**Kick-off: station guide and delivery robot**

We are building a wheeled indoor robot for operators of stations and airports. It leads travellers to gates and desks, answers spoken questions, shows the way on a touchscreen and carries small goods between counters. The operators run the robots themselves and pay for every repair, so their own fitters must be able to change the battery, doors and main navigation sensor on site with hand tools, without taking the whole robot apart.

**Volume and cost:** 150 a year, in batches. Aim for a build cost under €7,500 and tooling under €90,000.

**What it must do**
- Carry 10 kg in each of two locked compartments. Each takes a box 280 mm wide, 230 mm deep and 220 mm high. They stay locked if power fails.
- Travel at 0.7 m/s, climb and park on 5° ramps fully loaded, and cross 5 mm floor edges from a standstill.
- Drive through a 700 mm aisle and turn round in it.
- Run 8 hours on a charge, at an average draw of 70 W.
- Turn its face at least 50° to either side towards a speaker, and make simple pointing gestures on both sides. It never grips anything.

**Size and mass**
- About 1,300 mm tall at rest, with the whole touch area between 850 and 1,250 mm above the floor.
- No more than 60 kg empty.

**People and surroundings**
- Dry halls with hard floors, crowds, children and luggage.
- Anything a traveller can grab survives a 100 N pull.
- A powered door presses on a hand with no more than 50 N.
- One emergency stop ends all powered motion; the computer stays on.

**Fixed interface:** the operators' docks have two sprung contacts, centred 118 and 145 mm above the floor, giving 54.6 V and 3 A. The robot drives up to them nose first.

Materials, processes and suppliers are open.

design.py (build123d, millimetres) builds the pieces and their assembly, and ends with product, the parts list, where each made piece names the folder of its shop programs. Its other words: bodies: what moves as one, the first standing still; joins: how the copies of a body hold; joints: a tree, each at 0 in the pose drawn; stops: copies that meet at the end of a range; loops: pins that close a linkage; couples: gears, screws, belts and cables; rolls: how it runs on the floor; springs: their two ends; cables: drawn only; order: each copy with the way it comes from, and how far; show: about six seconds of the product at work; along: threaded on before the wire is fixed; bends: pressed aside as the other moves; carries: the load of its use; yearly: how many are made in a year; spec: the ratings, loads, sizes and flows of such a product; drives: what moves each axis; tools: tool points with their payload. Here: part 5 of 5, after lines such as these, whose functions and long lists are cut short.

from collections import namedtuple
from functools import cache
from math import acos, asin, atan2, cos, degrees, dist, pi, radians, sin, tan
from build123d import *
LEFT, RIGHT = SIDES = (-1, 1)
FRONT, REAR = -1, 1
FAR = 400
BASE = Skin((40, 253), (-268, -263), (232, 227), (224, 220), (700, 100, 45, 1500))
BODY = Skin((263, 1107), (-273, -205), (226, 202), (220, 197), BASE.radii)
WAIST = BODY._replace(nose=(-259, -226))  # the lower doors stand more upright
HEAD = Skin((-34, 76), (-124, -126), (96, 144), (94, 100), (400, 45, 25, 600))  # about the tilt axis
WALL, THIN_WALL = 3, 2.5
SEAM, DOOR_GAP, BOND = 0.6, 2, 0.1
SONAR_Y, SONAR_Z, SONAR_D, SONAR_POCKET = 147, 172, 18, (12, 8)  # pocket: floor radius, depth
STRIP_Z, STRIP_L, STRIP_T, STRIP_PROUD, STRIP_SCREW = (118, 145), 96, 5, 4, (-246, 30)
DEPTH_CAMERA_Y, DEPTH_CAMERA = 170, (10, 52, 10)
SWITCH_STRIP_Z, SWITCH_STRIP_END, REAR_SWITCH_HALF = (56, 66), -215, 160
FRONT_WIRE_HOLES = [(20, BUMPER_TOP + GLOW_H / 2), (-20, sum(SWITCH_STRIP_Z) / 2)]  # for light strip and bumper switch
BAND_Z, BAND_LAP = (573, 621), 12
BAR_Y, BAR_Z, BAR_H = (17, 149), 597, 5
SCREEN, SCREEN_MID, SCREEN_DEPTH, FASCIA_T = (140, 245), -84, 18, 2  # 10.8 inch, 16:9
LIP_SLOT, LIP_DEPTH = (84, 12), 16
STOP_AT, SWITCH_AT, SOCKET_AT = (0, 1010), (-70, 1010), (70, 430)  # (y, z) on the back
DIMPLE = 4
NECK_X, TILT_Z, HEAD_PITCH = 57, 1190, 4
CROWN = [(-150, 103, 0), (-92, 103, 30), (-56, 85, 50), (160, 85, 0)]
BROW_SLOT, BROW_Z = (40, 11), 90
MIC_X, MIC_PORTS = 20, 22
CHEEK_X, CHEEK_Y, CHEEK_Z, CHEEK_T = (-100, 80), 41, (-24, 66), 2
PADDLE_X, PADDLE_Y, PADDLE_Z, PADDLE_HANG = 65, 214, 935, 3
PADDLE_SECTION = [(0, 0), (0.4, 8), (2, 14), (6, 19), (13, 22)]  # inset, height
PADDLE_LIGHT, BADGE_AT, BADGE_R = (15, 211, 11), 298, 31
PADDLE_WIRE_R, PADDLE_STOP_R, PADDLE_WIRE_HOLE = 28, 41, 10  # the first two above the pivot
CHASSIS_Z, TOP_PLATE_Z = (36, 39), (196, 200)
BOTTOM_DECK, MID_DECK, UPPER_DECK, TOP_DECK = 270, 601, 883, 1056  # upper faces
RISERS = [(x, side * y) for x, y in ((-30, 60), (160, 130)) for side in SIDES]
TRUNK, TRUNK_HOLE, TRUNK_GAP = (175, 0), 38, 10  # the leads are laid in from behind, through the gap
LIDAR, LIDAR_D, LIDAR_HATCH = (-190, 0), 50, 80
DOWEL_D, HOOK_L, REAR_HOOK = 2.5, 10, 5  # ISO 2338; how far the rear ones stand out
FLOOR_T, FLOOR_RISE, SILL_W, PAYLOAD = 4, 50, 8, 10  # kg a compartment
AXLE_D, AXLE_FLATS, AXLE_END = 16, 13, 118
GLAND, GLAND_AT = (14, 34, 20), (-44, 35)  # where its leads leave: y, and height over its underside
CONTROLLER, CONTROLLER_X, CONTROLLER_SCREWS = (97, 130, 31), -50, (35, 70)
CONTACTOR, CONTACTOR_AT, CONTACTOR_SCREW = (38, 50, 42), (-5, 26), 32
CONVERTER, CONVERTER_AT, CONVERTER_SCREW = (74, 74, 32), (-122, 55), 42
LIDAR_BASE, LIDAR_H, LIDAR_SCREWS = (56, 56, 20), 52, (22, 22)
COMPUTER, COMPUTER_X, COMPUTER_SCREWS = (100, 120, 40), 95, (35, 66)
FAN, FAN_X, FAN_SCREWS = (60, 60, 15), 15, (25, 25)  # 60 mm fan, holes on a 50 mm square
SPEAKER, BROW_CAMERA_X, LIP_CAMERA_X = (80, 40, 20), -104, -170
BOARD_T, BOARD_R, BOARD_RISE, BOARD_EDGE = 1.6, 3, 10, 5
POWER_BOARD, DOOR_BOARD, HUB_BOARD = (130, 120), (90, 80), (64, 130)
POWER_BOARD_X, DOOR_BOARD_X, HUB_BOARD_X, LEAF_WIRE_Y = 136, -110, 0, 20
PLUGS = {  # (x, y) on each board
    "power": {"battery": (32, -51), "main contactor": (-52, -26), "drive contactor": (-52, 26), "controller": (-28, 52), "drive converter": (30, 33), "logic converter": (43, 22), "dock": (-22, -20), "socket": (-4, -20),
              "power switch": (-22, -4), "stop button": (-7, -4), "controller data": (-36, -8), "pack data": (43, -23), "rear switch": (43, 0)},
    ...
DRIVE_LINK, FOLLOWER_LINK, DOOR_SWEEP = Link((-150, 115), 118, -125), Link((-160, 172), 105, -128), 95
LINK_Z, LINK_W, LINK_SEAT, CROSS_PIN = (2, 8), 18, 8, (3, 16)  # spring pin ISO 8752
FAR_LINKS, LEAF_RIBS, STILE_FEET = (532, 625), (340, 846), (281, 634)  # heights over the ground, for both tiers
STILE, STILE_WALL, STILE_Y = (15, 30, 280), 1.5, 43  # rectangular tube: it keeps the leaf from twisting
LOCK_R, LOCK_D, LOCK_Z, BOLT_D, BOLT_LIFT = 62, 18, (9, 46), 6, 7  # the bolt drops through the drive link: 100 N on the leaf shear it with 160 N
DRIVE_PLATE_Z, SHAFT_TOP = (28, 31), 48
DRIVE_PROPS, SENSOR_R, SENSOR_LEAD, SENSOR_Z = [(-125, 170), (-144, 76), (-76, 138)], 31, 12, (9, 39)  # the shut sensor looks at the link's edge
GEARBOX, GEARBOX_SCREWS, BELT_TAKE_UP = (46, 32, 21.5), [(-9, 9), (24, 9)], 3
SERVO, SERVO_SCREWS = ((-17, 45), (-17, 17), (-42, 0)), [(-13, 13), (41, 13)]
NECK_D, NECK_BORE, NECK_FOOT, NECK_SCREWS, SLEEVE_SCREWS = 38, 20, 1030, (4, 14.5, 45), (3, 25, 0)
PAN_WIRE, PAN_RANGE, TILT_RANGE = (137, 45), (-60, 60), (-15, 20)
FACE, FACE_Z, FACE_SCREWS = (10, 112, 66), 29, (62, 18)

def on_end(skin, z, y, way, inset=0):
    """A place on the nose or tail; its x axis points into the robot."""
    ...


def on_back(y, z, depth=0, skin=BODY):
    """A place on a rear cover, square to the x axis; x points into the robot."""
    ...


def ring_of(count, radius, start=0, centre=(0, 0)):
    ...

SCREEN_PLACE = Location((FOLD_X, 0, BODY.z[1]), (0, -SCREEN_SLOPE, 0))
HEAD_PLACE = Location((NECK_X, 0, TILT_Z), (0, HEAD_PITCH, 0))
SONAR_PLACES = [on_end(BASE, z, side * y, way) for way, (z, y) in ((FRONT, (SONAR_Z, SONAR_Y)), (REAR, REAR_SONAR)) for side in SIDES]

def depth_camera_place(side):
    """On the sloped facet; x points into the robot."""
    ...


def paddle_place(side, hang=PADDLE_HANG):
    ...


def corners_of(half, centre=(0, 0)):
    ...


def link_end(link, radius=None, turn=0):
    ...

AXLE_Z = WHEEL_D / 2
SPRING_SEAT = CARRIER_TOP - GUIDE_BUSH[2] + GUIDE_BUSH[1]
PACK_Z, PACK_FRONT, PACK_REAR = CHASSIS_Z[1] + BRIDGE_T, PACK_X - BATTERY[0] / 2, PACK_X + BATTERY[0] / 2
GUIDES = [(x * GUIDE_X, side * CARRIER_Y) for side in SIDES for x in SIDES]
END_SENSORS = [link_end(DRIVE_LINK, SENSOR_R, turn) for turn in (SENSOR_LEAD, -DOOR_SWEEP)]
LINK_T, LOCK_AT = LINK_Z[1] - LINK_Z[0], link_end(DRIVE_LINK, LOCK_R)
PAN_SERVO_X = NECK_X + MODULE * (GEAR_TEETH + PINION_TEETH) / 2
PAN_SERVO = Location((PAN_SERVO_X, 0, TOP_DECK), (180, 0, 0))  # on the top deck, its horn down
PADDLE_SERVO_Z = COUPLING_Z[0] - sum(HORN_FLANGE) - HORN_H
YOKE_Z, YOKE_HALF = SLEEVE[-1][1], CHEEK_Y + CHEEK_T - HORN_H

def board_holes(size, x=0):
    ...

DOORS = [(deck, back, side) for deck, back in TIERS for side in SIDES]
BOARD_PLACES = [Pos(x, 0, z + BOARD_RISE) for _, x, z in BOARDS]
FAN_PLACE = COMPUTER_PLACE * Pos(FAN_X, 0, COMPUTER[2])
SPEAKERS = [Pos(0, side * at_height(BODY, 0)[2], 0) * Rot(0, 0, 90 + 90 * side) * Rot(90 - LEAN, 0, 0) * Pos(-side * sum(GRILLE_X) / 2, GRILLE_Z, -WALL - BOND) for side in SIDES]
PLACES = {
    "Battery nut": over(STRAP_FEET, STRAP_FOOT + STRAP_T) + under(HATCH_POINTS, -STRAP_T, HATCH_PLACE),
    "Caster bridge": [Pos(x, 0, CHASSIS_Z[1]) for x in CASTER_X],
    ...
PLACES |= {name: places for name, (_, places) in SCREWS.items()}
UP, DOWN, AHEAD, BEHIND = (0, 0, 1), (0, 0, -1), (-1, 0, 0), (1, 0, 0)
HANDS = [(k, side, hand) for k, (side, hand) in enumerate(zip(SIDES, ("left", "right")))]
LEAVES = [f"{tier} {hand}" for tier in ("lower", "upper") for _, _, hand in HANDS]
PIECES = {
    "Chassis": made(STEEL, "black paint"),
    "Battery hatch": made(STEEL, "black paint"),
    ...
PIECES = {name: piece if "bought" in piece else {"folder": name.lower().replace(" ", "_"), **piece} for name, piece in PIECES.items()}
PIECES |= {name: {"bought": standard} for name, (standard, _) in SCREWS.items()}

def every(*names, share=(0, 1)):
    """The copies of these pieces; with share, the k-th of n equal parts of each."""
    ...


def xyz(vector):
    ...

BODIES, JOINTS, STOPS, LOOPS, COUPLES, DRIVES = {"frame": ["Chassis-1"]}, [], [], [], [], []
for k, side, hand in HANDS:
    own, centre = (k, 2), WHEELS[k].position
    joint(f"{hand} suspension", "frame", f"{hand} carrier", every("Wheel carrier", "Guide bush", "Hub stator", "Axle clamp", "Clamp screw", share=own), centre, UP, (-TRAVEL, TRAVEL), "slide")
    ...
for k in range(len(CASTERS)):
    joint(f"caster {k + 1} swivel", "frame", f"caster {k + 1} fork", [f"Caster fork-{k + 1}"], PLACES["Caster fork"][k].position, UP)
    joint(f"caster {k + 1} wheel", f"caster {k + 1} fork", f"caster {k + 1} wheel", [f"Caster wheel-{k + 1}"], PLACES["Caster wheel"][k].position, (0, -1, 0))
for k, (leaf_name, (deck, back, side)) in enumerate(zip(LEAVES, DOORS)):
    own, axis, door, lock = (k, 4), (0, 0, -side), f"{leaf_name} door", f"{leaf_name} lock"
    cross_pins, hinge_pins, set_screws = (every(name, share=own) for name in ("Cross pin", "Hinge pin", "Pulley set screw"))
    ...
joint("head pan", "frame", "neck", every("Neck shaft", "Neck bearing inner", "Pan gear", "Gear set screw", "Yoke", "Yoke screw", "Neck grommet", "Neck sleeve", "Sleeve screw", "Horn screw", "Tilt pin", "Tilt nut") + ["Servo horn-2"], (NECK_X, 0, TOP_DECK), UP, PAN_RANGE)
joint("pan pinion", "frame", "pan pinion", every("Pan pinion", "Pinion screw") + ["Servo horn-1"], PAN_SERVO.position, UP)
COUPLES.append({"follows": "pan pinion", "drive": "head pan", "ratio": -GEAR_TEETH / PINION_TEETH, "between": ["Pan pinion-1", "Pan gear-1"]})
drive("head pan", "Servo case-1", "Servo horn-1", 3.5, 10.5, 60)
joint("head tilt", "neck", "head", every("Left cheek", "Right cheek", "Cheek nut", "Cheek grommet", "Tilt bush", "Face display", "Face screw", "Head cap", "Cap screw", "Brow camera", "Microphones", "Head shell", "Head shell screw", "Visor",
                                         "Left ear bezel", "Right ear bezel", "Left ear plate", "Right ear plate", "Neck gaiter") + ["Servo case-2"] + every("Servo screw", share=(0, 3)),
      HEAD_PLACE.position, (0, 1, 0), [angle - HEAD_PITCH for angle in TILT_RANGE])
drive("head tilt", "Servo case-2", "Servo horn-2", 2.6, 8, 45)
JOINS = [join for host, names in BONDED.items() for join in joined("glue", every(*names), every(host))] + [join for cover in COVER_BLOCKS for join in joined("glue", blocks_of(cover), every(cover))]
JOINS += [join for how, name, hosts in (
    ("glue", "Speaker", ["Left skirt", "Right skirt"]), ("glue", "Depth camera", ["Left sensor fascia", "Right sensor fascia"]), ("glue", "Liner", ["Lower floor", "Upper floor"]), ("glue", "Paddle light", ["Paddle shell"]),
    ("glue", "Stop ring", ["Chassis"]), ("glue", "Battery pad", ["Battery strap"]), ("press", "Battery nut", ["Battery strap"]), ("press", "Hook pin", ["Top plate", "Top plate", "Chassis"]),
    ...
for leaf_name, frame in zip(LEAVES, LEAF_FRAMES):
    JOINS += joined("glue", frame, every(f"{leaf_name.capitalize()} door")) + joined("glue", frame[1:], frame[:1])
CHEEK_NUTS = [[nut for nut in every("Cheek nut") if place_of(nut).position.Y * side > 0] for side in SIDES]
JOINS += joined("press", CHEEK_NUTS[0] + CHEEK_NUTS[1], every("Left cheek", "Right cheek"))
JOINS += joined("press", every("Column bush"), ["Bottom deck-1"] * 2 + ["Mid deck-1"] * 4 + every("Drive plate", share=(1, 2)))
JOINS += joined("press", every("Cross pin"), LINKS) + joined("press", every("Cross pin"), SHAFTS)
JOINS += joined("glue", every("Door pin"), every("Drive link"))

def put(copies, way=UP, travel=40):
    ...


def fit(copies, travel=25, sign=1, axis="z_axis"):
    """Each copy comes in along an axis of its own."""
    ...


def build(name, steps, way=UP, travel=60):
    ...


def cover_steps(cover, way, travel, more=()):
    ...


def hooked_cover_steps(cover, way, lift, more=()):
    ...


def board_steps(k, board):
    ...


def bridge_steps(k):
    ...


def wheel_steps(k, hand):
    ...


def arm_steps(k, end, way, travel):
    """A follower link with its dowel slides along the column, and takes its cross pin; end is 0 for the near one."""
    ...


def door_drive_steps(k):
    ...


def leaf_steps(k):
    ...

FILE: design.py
def lug_steps(k):
    own = (k, 4)
    lugs = [step for lug, nut in zip(every("Cover lug", share=own), every("Lug nut", share=own)) for step in build(lug.lower(), put([lug]) + fit([nut]))]
    return lugs + fit(every("Lug screw", share=own))


def deck_steps(k, deck):
    return put(deck) + put([f"Grommet-{k + 2}"]) + [{"put": [f"Cable tie-{k + 1}"], "in_place": "tied"}] + lug_steps(k)


def housing_of_bearings(name, own, way):
    inner, outer = (every(f"{name} bearing {ring}", share=own)[::-1] for ring in ("inner", "outer"))
    return put(every(f"{name} housing", share=own)) + put([inner[0], outer[0]], way) + put(every(f"{name} spacer", share=own), way) + put([inner[1], outer[1]], way)


def paddle_drive_steps(k, side, hand):
    mine, out, inward = lambda *names: every(*names, share=(k, 2)), (0, side, 0), (0, -side, 0)
    bearings = housing_of_bearings("Paddle", (k, 2), out) + put(mine("Bearing bracket"), out) + fit(mine("Paddle housing screw", "Bracket grommet")) + put(mine("Clip ring"), inward)
    motor = put(every("Servo case", "Servo horn", share=(k + 2, 4))) + put(mine("Servo bracket"), out) + fit(every("Servo screw", share=(k + 1, 3)))
    motor += put(mine("Horn shaft"), out) + fit(mine("Coupling screw")) + put(mine("Coupling"), out) + fit(mine("Coupling set screw")[:1], 14)
    steps = [{"group": f"{hand} paddle bearing", "steps": bearings}, {"put": [f"@{hand} paddle bearing"], "path": [[0, -8 * side, 0], [0, 0, 180]]}]
    return steps + build(f"{hand} paddle servo", motor, UP, 180) + fit(mine("Bearing bracket screw", "Servo bracket screw")) + put(mine("Stop sleeve"), out) + fit(mine("Stop screw"), 30)


def paddle_steps(k, side, hand):
    mine, out, inward = lambda *names: every(*names, share=(k, 2)), (0, side, 0), (0, -side, 0)
    back = put(mine("Paddle shaft")) + put(mine("Paddle back"), out) + fit(mine("Hub screw"))
    steps = put(mine("Paddle shell")) + put(mine("Paddle light"), inward) + build(f"{hand} paddle back", back, inward) + fit(mine("Paddle screw"))
    return build(f"{hand} paddle", steps, out, 90) + put(mine("Shaft clip")) + fit(mine("Coupling set screw")[1:], 14)


def head_steps():
    up, ahead, servo = HEAD_PLACE.z_axis.direction, -HEAD_PLACE.x_axis.direction, (1, 4)
    left = put(every("Servo case", "Servo horn", share=servo)) + put("Left cheek", (0, 1, 0)) + fit(CHEEK_NUTS[0], 10) + put("Cheek grommet", (0, 1, 0)) + fit(every("Servo screw", share=(0, 3)))
    cap = put("Head cap") + put("Brow camera", ahead) + put("Microphones", -up)
    shell = put("Head shell") + put("Neck gaiter", up, 120) + put("Visor", ahead, 80)
    for _, side, hand in HANDS:
        shell += put(f"{hand.capitalize()} ear bezel", (ahead - Vector(0, side, 0)).normalized()) + put(f"{hand.capitalize()} ear plate", (0, side, 0))
    steps = put("Neck shaft") + put("Yoke") + fit("Yoke screw") + put("Neck grommet") + build("left cheek", left, (0, -1, 0)) + fit("Horn screw", 8)
    steps += build("right cheek", put("Right cheek") + fit(CHEEK_NUTS[1], 10) + put("Tilt bush", (0, -1, 0)), (0, 1, 0)) + put("Tilt pin", (0, 1, 0)) + put("Tilt nut", (0, -1, 0), 10) + put("Face display", ahead) + fit("Face screw")
    return steps + build("head cap", cap, up) + fit("Cap screw", 12) + build("head shell", shell, -up, 260) + fit("Head shell screw") + put("Neck sleeve", DOWN, 140) + fit("Sleeve screw")


def top_steps():
    glass = SCREEN_PLACE.z_axis.direction
    surround = put("Screen surround") + put("Screen fascia", glass) + put("Lip camera", SCREEN_PLACE.x_axis.direction)
    steps = put("Top deck") + put(every("Neck dowel", "Stud grommet", "Pan grommet")) + build("neck housing", housing_of_bearings("Neck", (0, 1), DOWN)) + fit("Neck housing screw")
    steps += put(["Servo case-1", "Servo horn-1"]) + fit("Pan servo screw") + put("Pan pinion", DOWN) + fit("Pinion screw")
    steps += put("Touchscreen", glass) + put("Shoulder stay", -glass) + fit("Screen screw") + build("surround", surround, glass, 80) + fit("Surround screw")
    steps += cover_steps("Left shoulder", (0, -1, 0), 220) + cover_steps("Right shoulder", (0, 1, 0), 220) + fit("Shoulder screw", 14)
    steps = build("top deck", steps, UP, 200) + fit(every("Post head screw", share=(2, 3))) + build("top cover", put("Top cover") + fit("Cover spacer") + put("Ball stud", DOWN))
    return steps + build("head", head_steps(), UP, 100) + [{"put": ["Pan gear-1"], "path": [[0, 0, -30], [FAR, 0, 0]]}] + put("Gear set screw", BEHIND, 160)


def sonar_steps(k):
    return fit(every("Sonar", share=(k, 2))) + fit(every("Sonar nut", share=(k, 2)))


def base_steps():
    plate = put("Top plate") + put(every("Hook pin")[:4]) + lug_steps(3) + put(["Grommet-1"]) + fit("Camera grommet") + put(every("Riser", share=(0, 3)) + every("Riser", share=(1, 3))) + put(every("Riser", share=(2, 3)), DOWN) + fit("Riser screw") + put("Buffer", DOWN)
    plate += put(every("Contactor", "Drive converter", "Logic converter"), DOWN) + fit("Power unit screw") + put("Lidar") + fit("Lidar screw") + fit(every("Slot spacer", "Wedge spacer"))
    nose = sonar_steps(0) + put("Contact block", BEHIND) + put("Charging strip", BEHIND) + fit("Contact screw", 15) + put(every("Glow strip", "Bumper switch"), AHEAD, 70)
    steps = put("Chassis") + put(every("Hook pin")[4:]) + bridge_steps(0) + bridge_steps(1) + fit("Bridge screw") + put(every("Battery bed", "Motor controller")) + fit("Controller screw")
    steps += put("Guide post") + fit(every("Guide washer", share=(0, 2))) + fit("Guide screw") + put("Stop ring", UP, 165)
    steps += wheel_steps(0, "left") + wheel_steps(1, "right") + put("Spring", UP, 115)
    steps += build("battery strap", put("Battery strap") + fit("Battery nut") + put("Battery pad", DOWN) + board_steps(0, "Power board-1"), UP, 170) + fit("Strap screw")
    steps += build("top plate", plate, UP, 100) + fit(every("Guide washer", share=(1, 2))) + fit("Top plate screw")
    steps += cover_steps("Front cover", AHEAD, 130, nose) + fit("Front cover screw")
    for k, _, hand in HANDS:
        steps += build(f"{hand} sensor fascia", put(f"{hand.capitalize()} sensor fascia") + fit([f"Depth camera-{k + 1}"], 20, -1, "x_axis"))
    return steps + fit("Fascia screw") + put("Slot floor", UP, 60) + fit("Slot floor screw")


def body_steps():
    lower = deck_steps(0, "Bottom deck") + put("Blanking plug") + board_steps(1, "Door board-1") + door_drive_steps(0) + door_drive_steps(1) + put("Lower apron", UP, 330) + fit(every("Apron screw", share=(0, 2)))
    lower += arm_steps(0, 1, UP, 80) + arm_steps(1, 1, UP, 80) + fit("Floor spacer") + put("Lower post") + fit(every("Post foot screw", share=(0, 3)))
    middle = deck_steps(1, "Mid deck") + fit(every("Column bush")[2:6]) + put("Upper post") + fit(every("Post foot screw", share=(1, 3)))
    middle += build("upper liner", put("Upper floor") + put(["Liner-2"]), UP, 300) + fit("Upper floor screw")
    upper = deck_steps(2, "Upper deck") + board_steps(2, "Door board-2") + board_steps(3, "Hub board-1") + door_drive_steps(2) + door_drive_steps(3) + arm_steps(2, 1, DOWN, 50) + arm_steps(3, 1, DOWN, 50)
    upper += put("Computer") + fit("Computer screw") + put("Fan") + fit("Fan screw") + put("Top post") + fit(every("Post foot screw", share=(2, 3)))
    panels, paddles = [], []
    for k, side, hand in HANDS:
        lower += cover_steps(f"{hand.capitalize()} skirt", (0, side, 0), 80, fit([f"Speaker-{k + 1}"], sign=-1))
        panels += cover_steps(f"{hand.capitalize()} flank", (0, side, 0), 60) + cover_steps(f"{hand.capitalize()} black panel", (0, side, 0), 80)
        paddles += paddle_drive_steps(k, side, hand) + paddle_steps(k, side, hand)
    steps = build("lower frame", lower + fit("Skirt screw")) + fit("Body screw") + leaf_steps(0) + leaf_steps(1)
    steps += build("lower liner", put("Lower floor") + put("Floor sill") + put(["Liner-1"]), BEHIND, 480) + fit("Lower floor screw") + build("mid deck", middle) + fit(every("Post head screw", share=(0, 3)))
    steps += build("upper deck", upper, UP, 300) + fit(every("Post head screw", share=(1, 3))) + leaf_steps(2) + leaf_steps(3) + put("Upper apron") + fit(every("Apron screw", share=(1, 2)))
    steps += panels + fit(every("Panel screw", share=(0, 2)), 300) + fit(every("Panel screw", share=(1, 2)), 14) + paddles + top_steps()
    rear = put("Rear cover") + put(every("Stop button", "Power switch", "Charging socket"), BEHIND) + put(every("Stop button nut", "Power switch nut", "Socket nut"), AHEAD)
    return steps + build("rear cover", rear, BEHIND) + fit("Rear cover screw")


def closing_steps():
    """What a fitter takes off first: the base's rear cover and the pack."""
    steps = hooked_cover_steps("Left base cover", (0, -1, 0), HOOK_L - 3) + hooked_cover_steps("Right base cover", (0, 1, 0), HOOK_L - 3)
    steps += build("bumper", put("Bumper") + fit("Bumper sleeve"), DOWN, 80) + fit("Bumper screw")
    steps += put("Battery", BEHIND, 215) + put("Battery hatch", BEHIND) + fit("Hatch screw")
    return steps + hooked_cover_steps("Base rear cover", BEHIND, REAR_HOOK + 0.5, sonar_steps(1) + put("Rear switch", BEHIND) + put("Rear bumper", BEHIND)) + fit("Base cover screw")


# Service, with the robot on its wheels
#   Two screws from behind free the base's rear cover. The five fuses and the pack's plugs lie at the power board's rear edge, and the pack slides out after the hatch's two screws.
#     The strap, with the power board on it, follows after its four screws. The brakes' hand releases are reached there too.
#   With the doors open, each leaf lifts off its dowels after one shoulder screw, and the liners slide out forward. The lower door drives lie under the lower one,
#     and under its blanking plug the lidar, which lifts out after four screws.
#   The rear cover opens the top bay. The head draws out after one set screw, and each paddle after a set screw and a clip.
#     The top cover then pulls off its ball studs, and the top module lifts off the upper door drives after four post screws.


# ---- Harness


def cable(d, *corners, finish="black rubber"):
    """From corner to corner, with bends of 3.1 diameters' radius. A corner is a point of the frame, or (body, point)."""
    bodies, points = zip(*[(c[0], Vector(c[1])) if isinstance(c, tuple) and isinstance(c[0], str) else ("frame", Vector(c)) for c in corners])
    ways = [(b - a).normalized() for a, b in zip(points, points[1:])]
    through = [(bodies[0], points[0], ways[0])]
    for body, point, before, after in zip(bodies[1:], points[1:], ways, ways[1:]):
        reach = 3.1 * d * tan(radians(before.get_angle(after) / 2))
        through += [(body, point - before * reach, before), (body, point + after * reach, after)] if reach > 0.1 else [(body, point, after)]
    return {"d": d, "finish": finish, "through": [[body, xyz(point), xyz(way)] for body, point, way in through + [(bodies[-1], points[-1], ways[-1])]]}


def at(place, *point):
    return (place * Pos(*point)).position


def plug(board, name, z):
    """From a plug straight up to a height."""
    seat = at(BOARD_PLACES[board], *PLUGS[("power", "door", "door", "hub")[board]][name], BOARD_T + 0.5)
    return [seat, (seat.X, seat.Y, z)]


LANES = ring_of(9, 12.5, 0, TRUNK) + ring_of(5, 5, 0, TRUNK)  # side by side through the grommets
BASE_RUN, SIDE_RUN, DECK_RUN, BAY_RUN = 168, 174, BOTTOM_DECK + 32, UPPER_DECK + 75  # heights at which the harness crosses
COMPUTER_FRONT, COMPUTER_BACK = (COMPUTER_X + way * COMPUTER[0] / 2 for way in SIDES)
CONTROLLER_FRONT, CONTROLLER_BACK = (CONTROLLER_X + way * CONTROLLER[0] / 2 for way in SIDES)
CONTROLLER_TOP, UNIT_Z = CHASSIS_Z[1] + CONTROLLER[2], TOP_PLATE_Z[0] - 16
CONVERTER_BACK = CONVERTER_AT[0] + CONVERTER[0] / 2


def lane(k, *heights):
    return [(*LANES[k], z) for z in heights]


def from_side(k, y, z=SIDE_RUN):
    return [(125, y, z), *lane(k, z)]


def up_to_hub(k, name):
    return lane(k, BAY_RUN) + plug(3, name, BAY_RUN)[::-1]


def up_to_computer(k, height=20):
    return lane(k, UPPER_DECK + height) + [(COMPUTER_BACK, LANES[k][1], UPPER_DECK + height)]


def down_to_power(k, name):
    return lane(k, BASE_RUN) + plug(0, name, BASE_RUN)[::-1]


def into_computer(x, side, z=BAY_RUN + 12):
    y = side * COMPUTER[1] / 2
    return [(x, y + side * 24, z), (x, y + side * 24, UPPER_DECK + 20), (x, y, UPPER_DECK + 20)]


def sonar(k, z, reach=45):
    return [at(SONAR_PLACES[k], depth, 0, z) for depth in (SONAR_POCKET[1] + 20, reach)]


def through_neck(k):
    x, y = corners_of((4.2, 4.2), (NECK_X, 0))[k]
    return [(x, y, NECK_FOOT - 42), (x, y, NECK_FOOT - 20), ("neck", (x, y, YOKE_Z - 10))]


def in_head(*points):
    return [("head", at(HEAD_PLACE, *p)) for p in points]


def down_to_controller(name, x, high, low):
    y = PLUGS["power"][name][1]
    return [*plug(0, name, high), (x, y, high), (x, y, low), (CONTROLLER_BACK, y, low)]


def from_pack(name, y, z):
    x = PACK_REAR + GLAND[0] / 2 + 1
    return [(x, y, PACK_Z + GLAND_AT[1] + GLAND[2] / 2), (x, y, z), *plug(0, name, z)[::-1]]


def base_cables():
    glow, edge = [on_end(BASE, z, y, FRONT, -BOND).position for y, z in FRONT_WIRE_HOLES]
    earth, frame = at(BOARD_PLACES[0], *board_holes(POWER_BOARD)[-1], BOARD_T + 1.7), Vector(*RISERS[-1], TOP_PLATE_Z[0] - 3.3)
    rear = [at(place, SONAR_POCKET[1] + 14, 0, SONAR_D / 2) for place in SONAR_PLACES[2:]]
    touch = on_end(BASE, sum(SWITCH_STRIP_Z) / 2, 0, REAR, -BOND).position
    runs = [
        cable(7, *from_pack("battery", PLUGS["power"]["battery"][1], UNIT_Z - 2), finish="red rubber"),
        cable(3, *from_pack("pack data", GLAND_AT[0] + 12, SIDE_RUN)),
        cable(7, *down_to_controller("controller", 22, BASE_RUN + 2, CONTROLLER_TOP - 10), finish="red rubber"),
        cable(4, *down_to_controller("controller data", 24, BASE_RUN - 7, CONTROLLER_TOP - 15), finish="yellow rubber"),
        cable(2.5, earth, (earth.X, earth.Y, BASE_RUN), (frame.X, frame.Y, UNIT_Z), frame, finish="green rubber"),
        cable(4, (CONTROLLER_X + 35, 58, CONTROLLER_TOP), (CONTROLLER_X + 35, 58, 120), (10, 98, 140), (80, 98, SIDE_RUN), *from_side(9, 98), *up_to_computer(9)),
        cable(3, edge, (CONTROLLER_FRONT, edge.Y, edge.Z)),
        cable(3, touch, (216, 0, touch.Z), (216, 0, BASE_RUN - 11), *plug(0, "rear switch", BASE_RUN - 11)[::-1]),
        cable(3, glow, (-115, glow.Y, glow.Z), (-115, glow.Y, 148), (-70, 88, 148), (60, 88, 148), *from_side(10, 88, UNIT_Z + 5), *up_to_hub(10, "glow")),
        cable(5, (LIDAR[0] + LIDAR_BASE[0] / 2, 0, TOP_PLATE_Z[1] + 10), *lane(0, TOP_PLATE_Z[1] + 10), *up_to_computer(0, 30)),
        cable(4, *sonar(0, 4), *sonar(1, 4)[::-1]),
        cable(4, *sonar(1, -4), (-130, 112, SONAR_Z - 4), (130, 112, SONAR_Z - 4), *sonar(3, -4)[::-1]),
        cable(4, rear[1], *[(p.X, p.Y, UNIT_Z + 8) for p in rear[::-1]], rear[0]),
        cable(4, *sonar(2, -4), *from_side(11, -100, UNIT_Z + 2), *up_to_hub(11, "sonars")),
    ]
    for k, side, hand in HANDS:
        unit, contactor, rail, lanes = (("drive converter", "main contactor", "24 V", (6, 7)), ("logic converter", "drive contactor", "12 V", (3, 2)))[k]
        y, camera, strip = side * 97, depth_camera_place(side), (STRIP_SCREW[0] + 8, side * 12, STRIP_Z[k])
        runs += [
            cable(6, (f"{hand} carrier", (0, side * AXLE_END, AXLE_Z)), (f"{hand} carrier", (0, y, AXLE_Z)), (-80, y, AXLE_Z), (-80, y, 125), (-80, side * 50, 125), (-80, side * 50, CONTROLLER_TOP)),
            cable(9, *plug(0, contactor, UNIT_Z - 4), (CONTACTOR_AT[0] + CONTACTOR[1] / 2, side * CONTACTOR_AT[1], UNIT_Z - 4), finish="red rubber"),
            cable(5, *plug(0, unit, UNIT_Z + 4), (125, side * 62, UNIT_Z + 4), (CONVERTER_BACK, side * 62, UNIT_Z + 4)),
            cable(6, (CONVERTER_BACK, side * 78, SIDE_RUN), *from_side(lanes[0], side * 78), *up_to_hub(lanes[0], rail)),
            cable(4, at(camera, DEPTH_CAMERA[0], 0, 0), at(camera, 42, 0, 0), (-150, side * 108, 185), *from_side(lanes[1], side * 108, UNIT_Z + 2), *up_to_computer(lanes[1], 20 + 8 * k)),
            cable(3, strip, (-150, *strip[1:]), (-110, side * 2.5, 148), (36, side * 2.5, 148), (66, side * 2.5, BASE_RUN), (95, side * 2.5, BASE_RUN), *plug(0, "dock", BASE_RUN)[::-1], finish=("black rubber", "red rubber")[k]),
        ]
    return runs


def door_cables(k, name):
    deck, back, side = DOORS[k]
    hand, board, motor = name[6:], 1 + k // 2, PLACES["Door motor"][k]
    spot = lambda point, z: (point[0] + back, side * point[1], deck + z)
    tail, high = at(motor, GEARBOX[0] + 10, 0, -0.3), SHAFT_TOP + 0.2
    runs = [cable(3.5, tail, (tail.X, tail.Y, deck + 42), *plug(board, f"{hand} motor", deck + 42)[::-1]),
            cable(3, spot(ring_of(1, LOCK_D / 2, -50, LOCK_AT)[0], 40), *plug(board, f"{hand} lock", deck + 40)[::-1])]
    for point, end, round_pulley in zip(END_SENSORS, ("shut", "open"), ([], [spot((-184, 100), high)])):
        runs.append(cable(2.5, spot(point, SENSOR_Z[1]), spot(point, high), *round_pulley, *plug(board, f"{hand} {end}", deck + high)[::-1]))
    if deck == UPPER_DECK:  # the band light's lead loops round the shaft, is clipped to the link's leading edge, and runs down the leaf beside the stile
        low = sum(LINK_Z) / 2
        loop = [spot(link_end(DRIVE_LINK, radius, turn), z) for radius, turn, z in ((58, 65, 20), (30, 120, 16), (30, 180, 12), (22, 225, low))]
        on_link = [(f"{name} drive link", spot(ring_of(1, LINK_W / 2 + 1.6, DRIVE_LINK.angle - 90, link_end(DRIVE_LINK, radius))[0], low)) for radius in (4, 115)]
        on_leaf = [(f"{name} leaf", on_end(BODY, z, side * LEAF_WIRE_Y, FRONT, inset).position) for z, inset in ((deck + low, 7), (BAND_Z[1] + 20, 7), (BAR_Z + 6, 6.3))]
        runs.append(cable(2.5, *plug(board, f"{hand} light", deck + 20), *loop, *on_link, *on_leaf))
    return runs

def body_cables():
    stop, switch, socket = (on_back(*point, DIMPLE) for point in (STOP_AT, SWITCH_AT, SOCKET_AT))
    screen, lip = (-140, 20, -SCREEN_DEPTH), (LIP_CAMERA_X - 6, -25, -LIP_DEPTH - LIP_SLOT[1] / 2)
    pan, fan = at(PAN_SERVO, PAN_WIRE[0] - PAN_SERVO_X, SERVO[1][0], -30), at(FAN_PLACE, -FAN[0] / 2, PLUGS["hub"]["fan"][1], 8)
    runs = [
        cable(4, at(stop, 26, 0, -11), at(stop, 26, 0, -26), (174, 110, 984), (146, 110, 978), (146, 30, 972), *lane(12, BAY_RUN + 12), *down_to_power(12, "stop button"), finish="yellow rubber"),
        cable(4, at(switch, 26, 0, -9.5), at(switch, 26, 0, -26), (174, -130, 984), (146, -130, 978), (146, -30, 972), *lane(13, BAY_RUN + 12), *down_to_power(13, "power switch")),
        cable(5, at(socket, 16, 0, 0), at(socket, 40, 0, 0), (150, 130, 410), (150, 130, 360), (150, 50, 350), *lane(1, 340), *down_to_power(1, "socket")),
        cable(6, *plug(1, "hub", DECK_RUN), (-45, 20, DECK_RUN), (70, 20, DECK_RUN), *lane(5, DECK_RUN), *up_to_hub(5, "lower doors")),
        cable(6, *plug(2, "hub", BAY_RUN - 20), *plug(3, "upper doors", BAY_RUN - 20)[::-1]),
        cable(2, fan, *plug(3, "fan", fan.Z)[::-1]),
        cable(6, at(SCREEN_PLACE, *screen), at(SCREEN_PLACE, *screen[:2], -52), (100, 35, BAY_RUN + 12), *into_computer(134, RIGHT)),
        cable(4, at(SCREEN_PLACE, *lip), at(SCREEN_PLACE, *lip[:2], -36), (-100, -40, BAY_RUN + 12), (95, -40, BAY_RUN + 12), *into_computer(120, LEFT)),
        cable(4, pan, (*PAN_WIRE, pan.Z), (*PAN_WIRE, NECK_FOOT - 10), *plug(3, "pan", NECK_FOOT - 10)[::-1]),
        cable(4, *plug(3, "tilt", NECK_FOOT - 42), *through_neck(0), *in_head((-6, -4, 21), (-50, -8, 21), (-50, -73, 25), (SERVO[1][0], -73, 25))),
        cable(4, *into_computer(100, RIGHT, NECK_FOOT - 50)[::-1], *through_neck(1), *in_head((-6, 4, FACE_Z), (CHEEK_X[0], 4, FACE_Z))),
        cable(4, *into_computer(100, LEFT, NECK_FOOT - 50)[::-1], *through_neck(2), *in_head((2, -4, 50), (-55, 0, 50), (-86, 0, BROW_Z), (BROW_CAMERA_X, 0, BROW_Z))),
        cable(4, *into_computer(114, RIGHT, NECK_FOOT - 50)[::-1], *through_neck(3), *in_head((2, 4, 20), (MIC_X, 0, 55), (MIC_X, 0, CROWN[-1][1] - THIN_WALL - 5))),
    ]
    runs += [cable(d, *plug(3, name, UPPER_DECK + 28), (COMPUTER_FRONT, PLUGS["hub"][name][1], UPPER_DECK + 28)) for d, name in ((5, "computer power"), (4, "computer data"))]
    for k, side, hand in HANDS:
        speaker, servo = at(SPEAKERS[k], 0, -14, -SPEAKER[2]), (PADDLE_X + SERVO[1][0], side * (PADDLE_Y + PADDLE_SERVO_Z - 30), PADDLE_Z + 30)
        fixed, turning, wire_z = paddle_place(side, 0), paddle_place(side), PADDLE_Z + PADDLE_WIRE_R
        runs += [
            cable(3, speaker, (speaker.X, side * 70, speaker.Z), *lane((8, 4)[k], speaker.Z), *up_to_computer((8, 4)[k], 14)),
            cable(4, servo, (10, *servo[1:]), *plug(3, f"{hand} paddle", servo[2])[::-1]),
            cable(2.5, *plug(3, f"{hand} light", wire_z), (16, side * 165, wire_z), at(fixed, 0, PADDLE_WIRE_R, -45), at(fixed, 0, PADDLE_WIRE_R, 14),
                  (f"{hand} paddle", at(turning, 0, 0, 14)), (f"{hand} paddle", at(turning, 0, 3 - PADDLE_LIGHT[0], 17))),
        ]
    return runs


# Supply rails
#   48 V, 20 A: battery pack, main fuse F1 on the power board, main contactor; the power switch feeds its coil.
#     Dock strips and rear socket charge the pack at 54.6 V, 3 A, each through a diode, so that both are dead to the touch.
#     The pack's gauge reports charge, current and temperature on the CAN bus. The charger's plug bridges the socket's third pin, and the motor controller then won't drive.
#   48 V drives, 15 A: through the drive contactor to the motor controller and the drive converter. The stop button's first contact feeds its coil and precharges the rail;
#     its second goes to the motor controller's stop input. Pressed, it cuts all ten axes at once; the wheel brakes close and the door bolts drop by their springs.
#   The frame is bonded to the pack's minus at one point, by a lead from the power board's plated hole.
#   24 V, 10 A: drive converter, trunk, hub board; fused outlets for both door boards and the four servos. The hub board watches it, and so finds a welded contactor.
#   12 V, 10 A: logic converter, trunk, hub board; computer, fan, sonars and lights. It stays on after a stop.
#   5 V: on the door boards and the hub board from a regulator of their own, and from the computer's USB ports.
# Drivers and inputs
#   Hub motors (10 A peak), their brakes (48 V, 8 W to release), Hall sensors and encoders: motor controller, one hybrid cable each. Controller to computer: CAN, in the trunk.
#   Bumper switches: the motor controller's second and third stop inputs, the rear one by way of the power board and the controller's data lead.
#     They are a last resort behind the sensors that slow the robot near people: lidar, depth cameras and sonars in front, sonars alone at the rear.
#     Lidar: Ethernet with its 12 V, in the trunk. Depth cameras: USB, in the trunk.
#   Door motors (limited to 0.36 A) and their encoders, bolts, end sensors and band lights: an H-bridge, switch or input of their tier's door board. Door boards to hub board: 24 V and RS485.
#     A door reads shut only while its bolt is down. Both tiers have the same board; the lower one's light outlets are spare.
#   Servos (3 A peak, driver, encoder and torque limit inside): 24 V and RS485 from the hub board; the tilt servo's lead rises through the neck.
#   Sonars: one 12 V and RS485 chain to the hub board. Fan, glow strip and paddle lights: switched outlets of the hub board.
#   Touchscreen, lip camera and speakers: computer. Face display, brow camera and microphones: USB, through the neck.
# The trunk is made up on a board, and laid into the decks' gaps from behind. What sits in the two rear covers has an in-line plug and a loop.
# Each lead ends in the keyed plug of its socket, of another kind for each voltage, and those of the charging strips are soldered; plugs are left out
CABLES = base_cables() + body_cables() + [run for k, name in enumerate(LEAVES) for run in door_cables(k, name)]


HAND_LOADS = [
    {"on": "Paddle shell-1", "newtons": 100, "way": [0, -1, 0], "at": xyz(at(paddle_place(LEFT), 0, -BADGE_AT, PADDLE_SECTION[-1][1]))},
    {"on": "Head shell-1", "newtons": 100, "way": [0, 1, 0], "at": [NECK_X, -HEAD.half[0], TILT_Z]},
    {"on": "Lower left carrier-1", "newtons": 100, "way": list(DOWN)},
    {"on": "Lower left door-1", "newtons": 100, "way": list(AHEAD), "at": xyz(on_end(WAIST, FAR_LINKS[0] + 20, -STILE_Y, FRONT).position)},
    {"on": "Upper left door-1", "newtons": 100, "way": list(AHEAD), "at": xyz(on_end(BODY, FAR_LINKS[1] + 20, -STILE_Y, FRONT).position)},
]

product = {
    "name": "Station guide and delivery robot",
    "yearly": 150,
    "pieces": PIECES,
    "bodies": BODIES,
    "joins": JOINS,
    "joints": JOINTS,
    "stops": STOPS,
    "loops": LOOPS,
    "couples": COUPLES,
    "drives": DRIVES,
    "bends": [["Neck gaiter-1", "Neck sleeve-1"]],
    "springs": [{"copy": copy, "from": [f"{HANDS[k // 2][2]} carrier", [*GUIDES[k], SPRING_SEAT]], "to": ["frame", [*GUIDES[k], TOP_PLATE_Z[0]]]} for k, copy in enumerate(every("Spring"))],
    "rolls": {"along": list(AHEAD), "wheels": [[f"{hand} wheel", f"Tyre-{k + 1}"] for k, _, hand in HANDS] + [[f"caster {k + 1} wheel", copy] for k, copy in enumerate(every("Caster wheel"))]},
    "cables": CABLES,
    "order": base_steps() + body_steps() + closing_steps(),
    "tools": [{"on": f"{tier} floor-1", "at": [-40, 0, z + FLOOR_T], "payload_kg": PAYLOAD} for tier, z in (("Lower", BOTTOM_DECK + FLOOR_RISE), ("Upper", MID_DECK))],
    "carries": [{"on": [f"{tier} floor-1"], "newtons": 10 * PAYLOAD} for tier in ("Lower", "Upper")],
    # The paddles swing only while the doors are shut. Here the bolts lift while the paddles sink; on the robot they wait until both paddles hang.
    "show": [
        {"move": {"roll": 500, "head pan": 45}, "seconds": 1.5},
        {"move": {"head pan": -40, "head tilt": 14, "left paddle": 60, "right paddle": 25}, "seconds": 1.2},
        {"move": {"head pan": 0, "head tilt": -15, "left paddle": 0, "right paddle": 0} | {f"{name} lock": BOLT_LIFT for name in LEAVES}, "seconds": 1},
        {"move": {f"{name} door": DOOR_SWEEP for name in LEAVES}, "seconds": 1.5},
        {"move": {"head tilt": 0} | {f"{name} door": 0 for name in LEAVES}, "seconds": 1.3},
        {"move": {f"{name} lock": 0 for name in LEAVES}, "seconds": 0.2},
    ],
    "spec": {"grams": 49000, "size": [None, None, 1300], "volts": 48, "watts": 70, "run_hours": 8, "loads": HAND_LOADS},
}
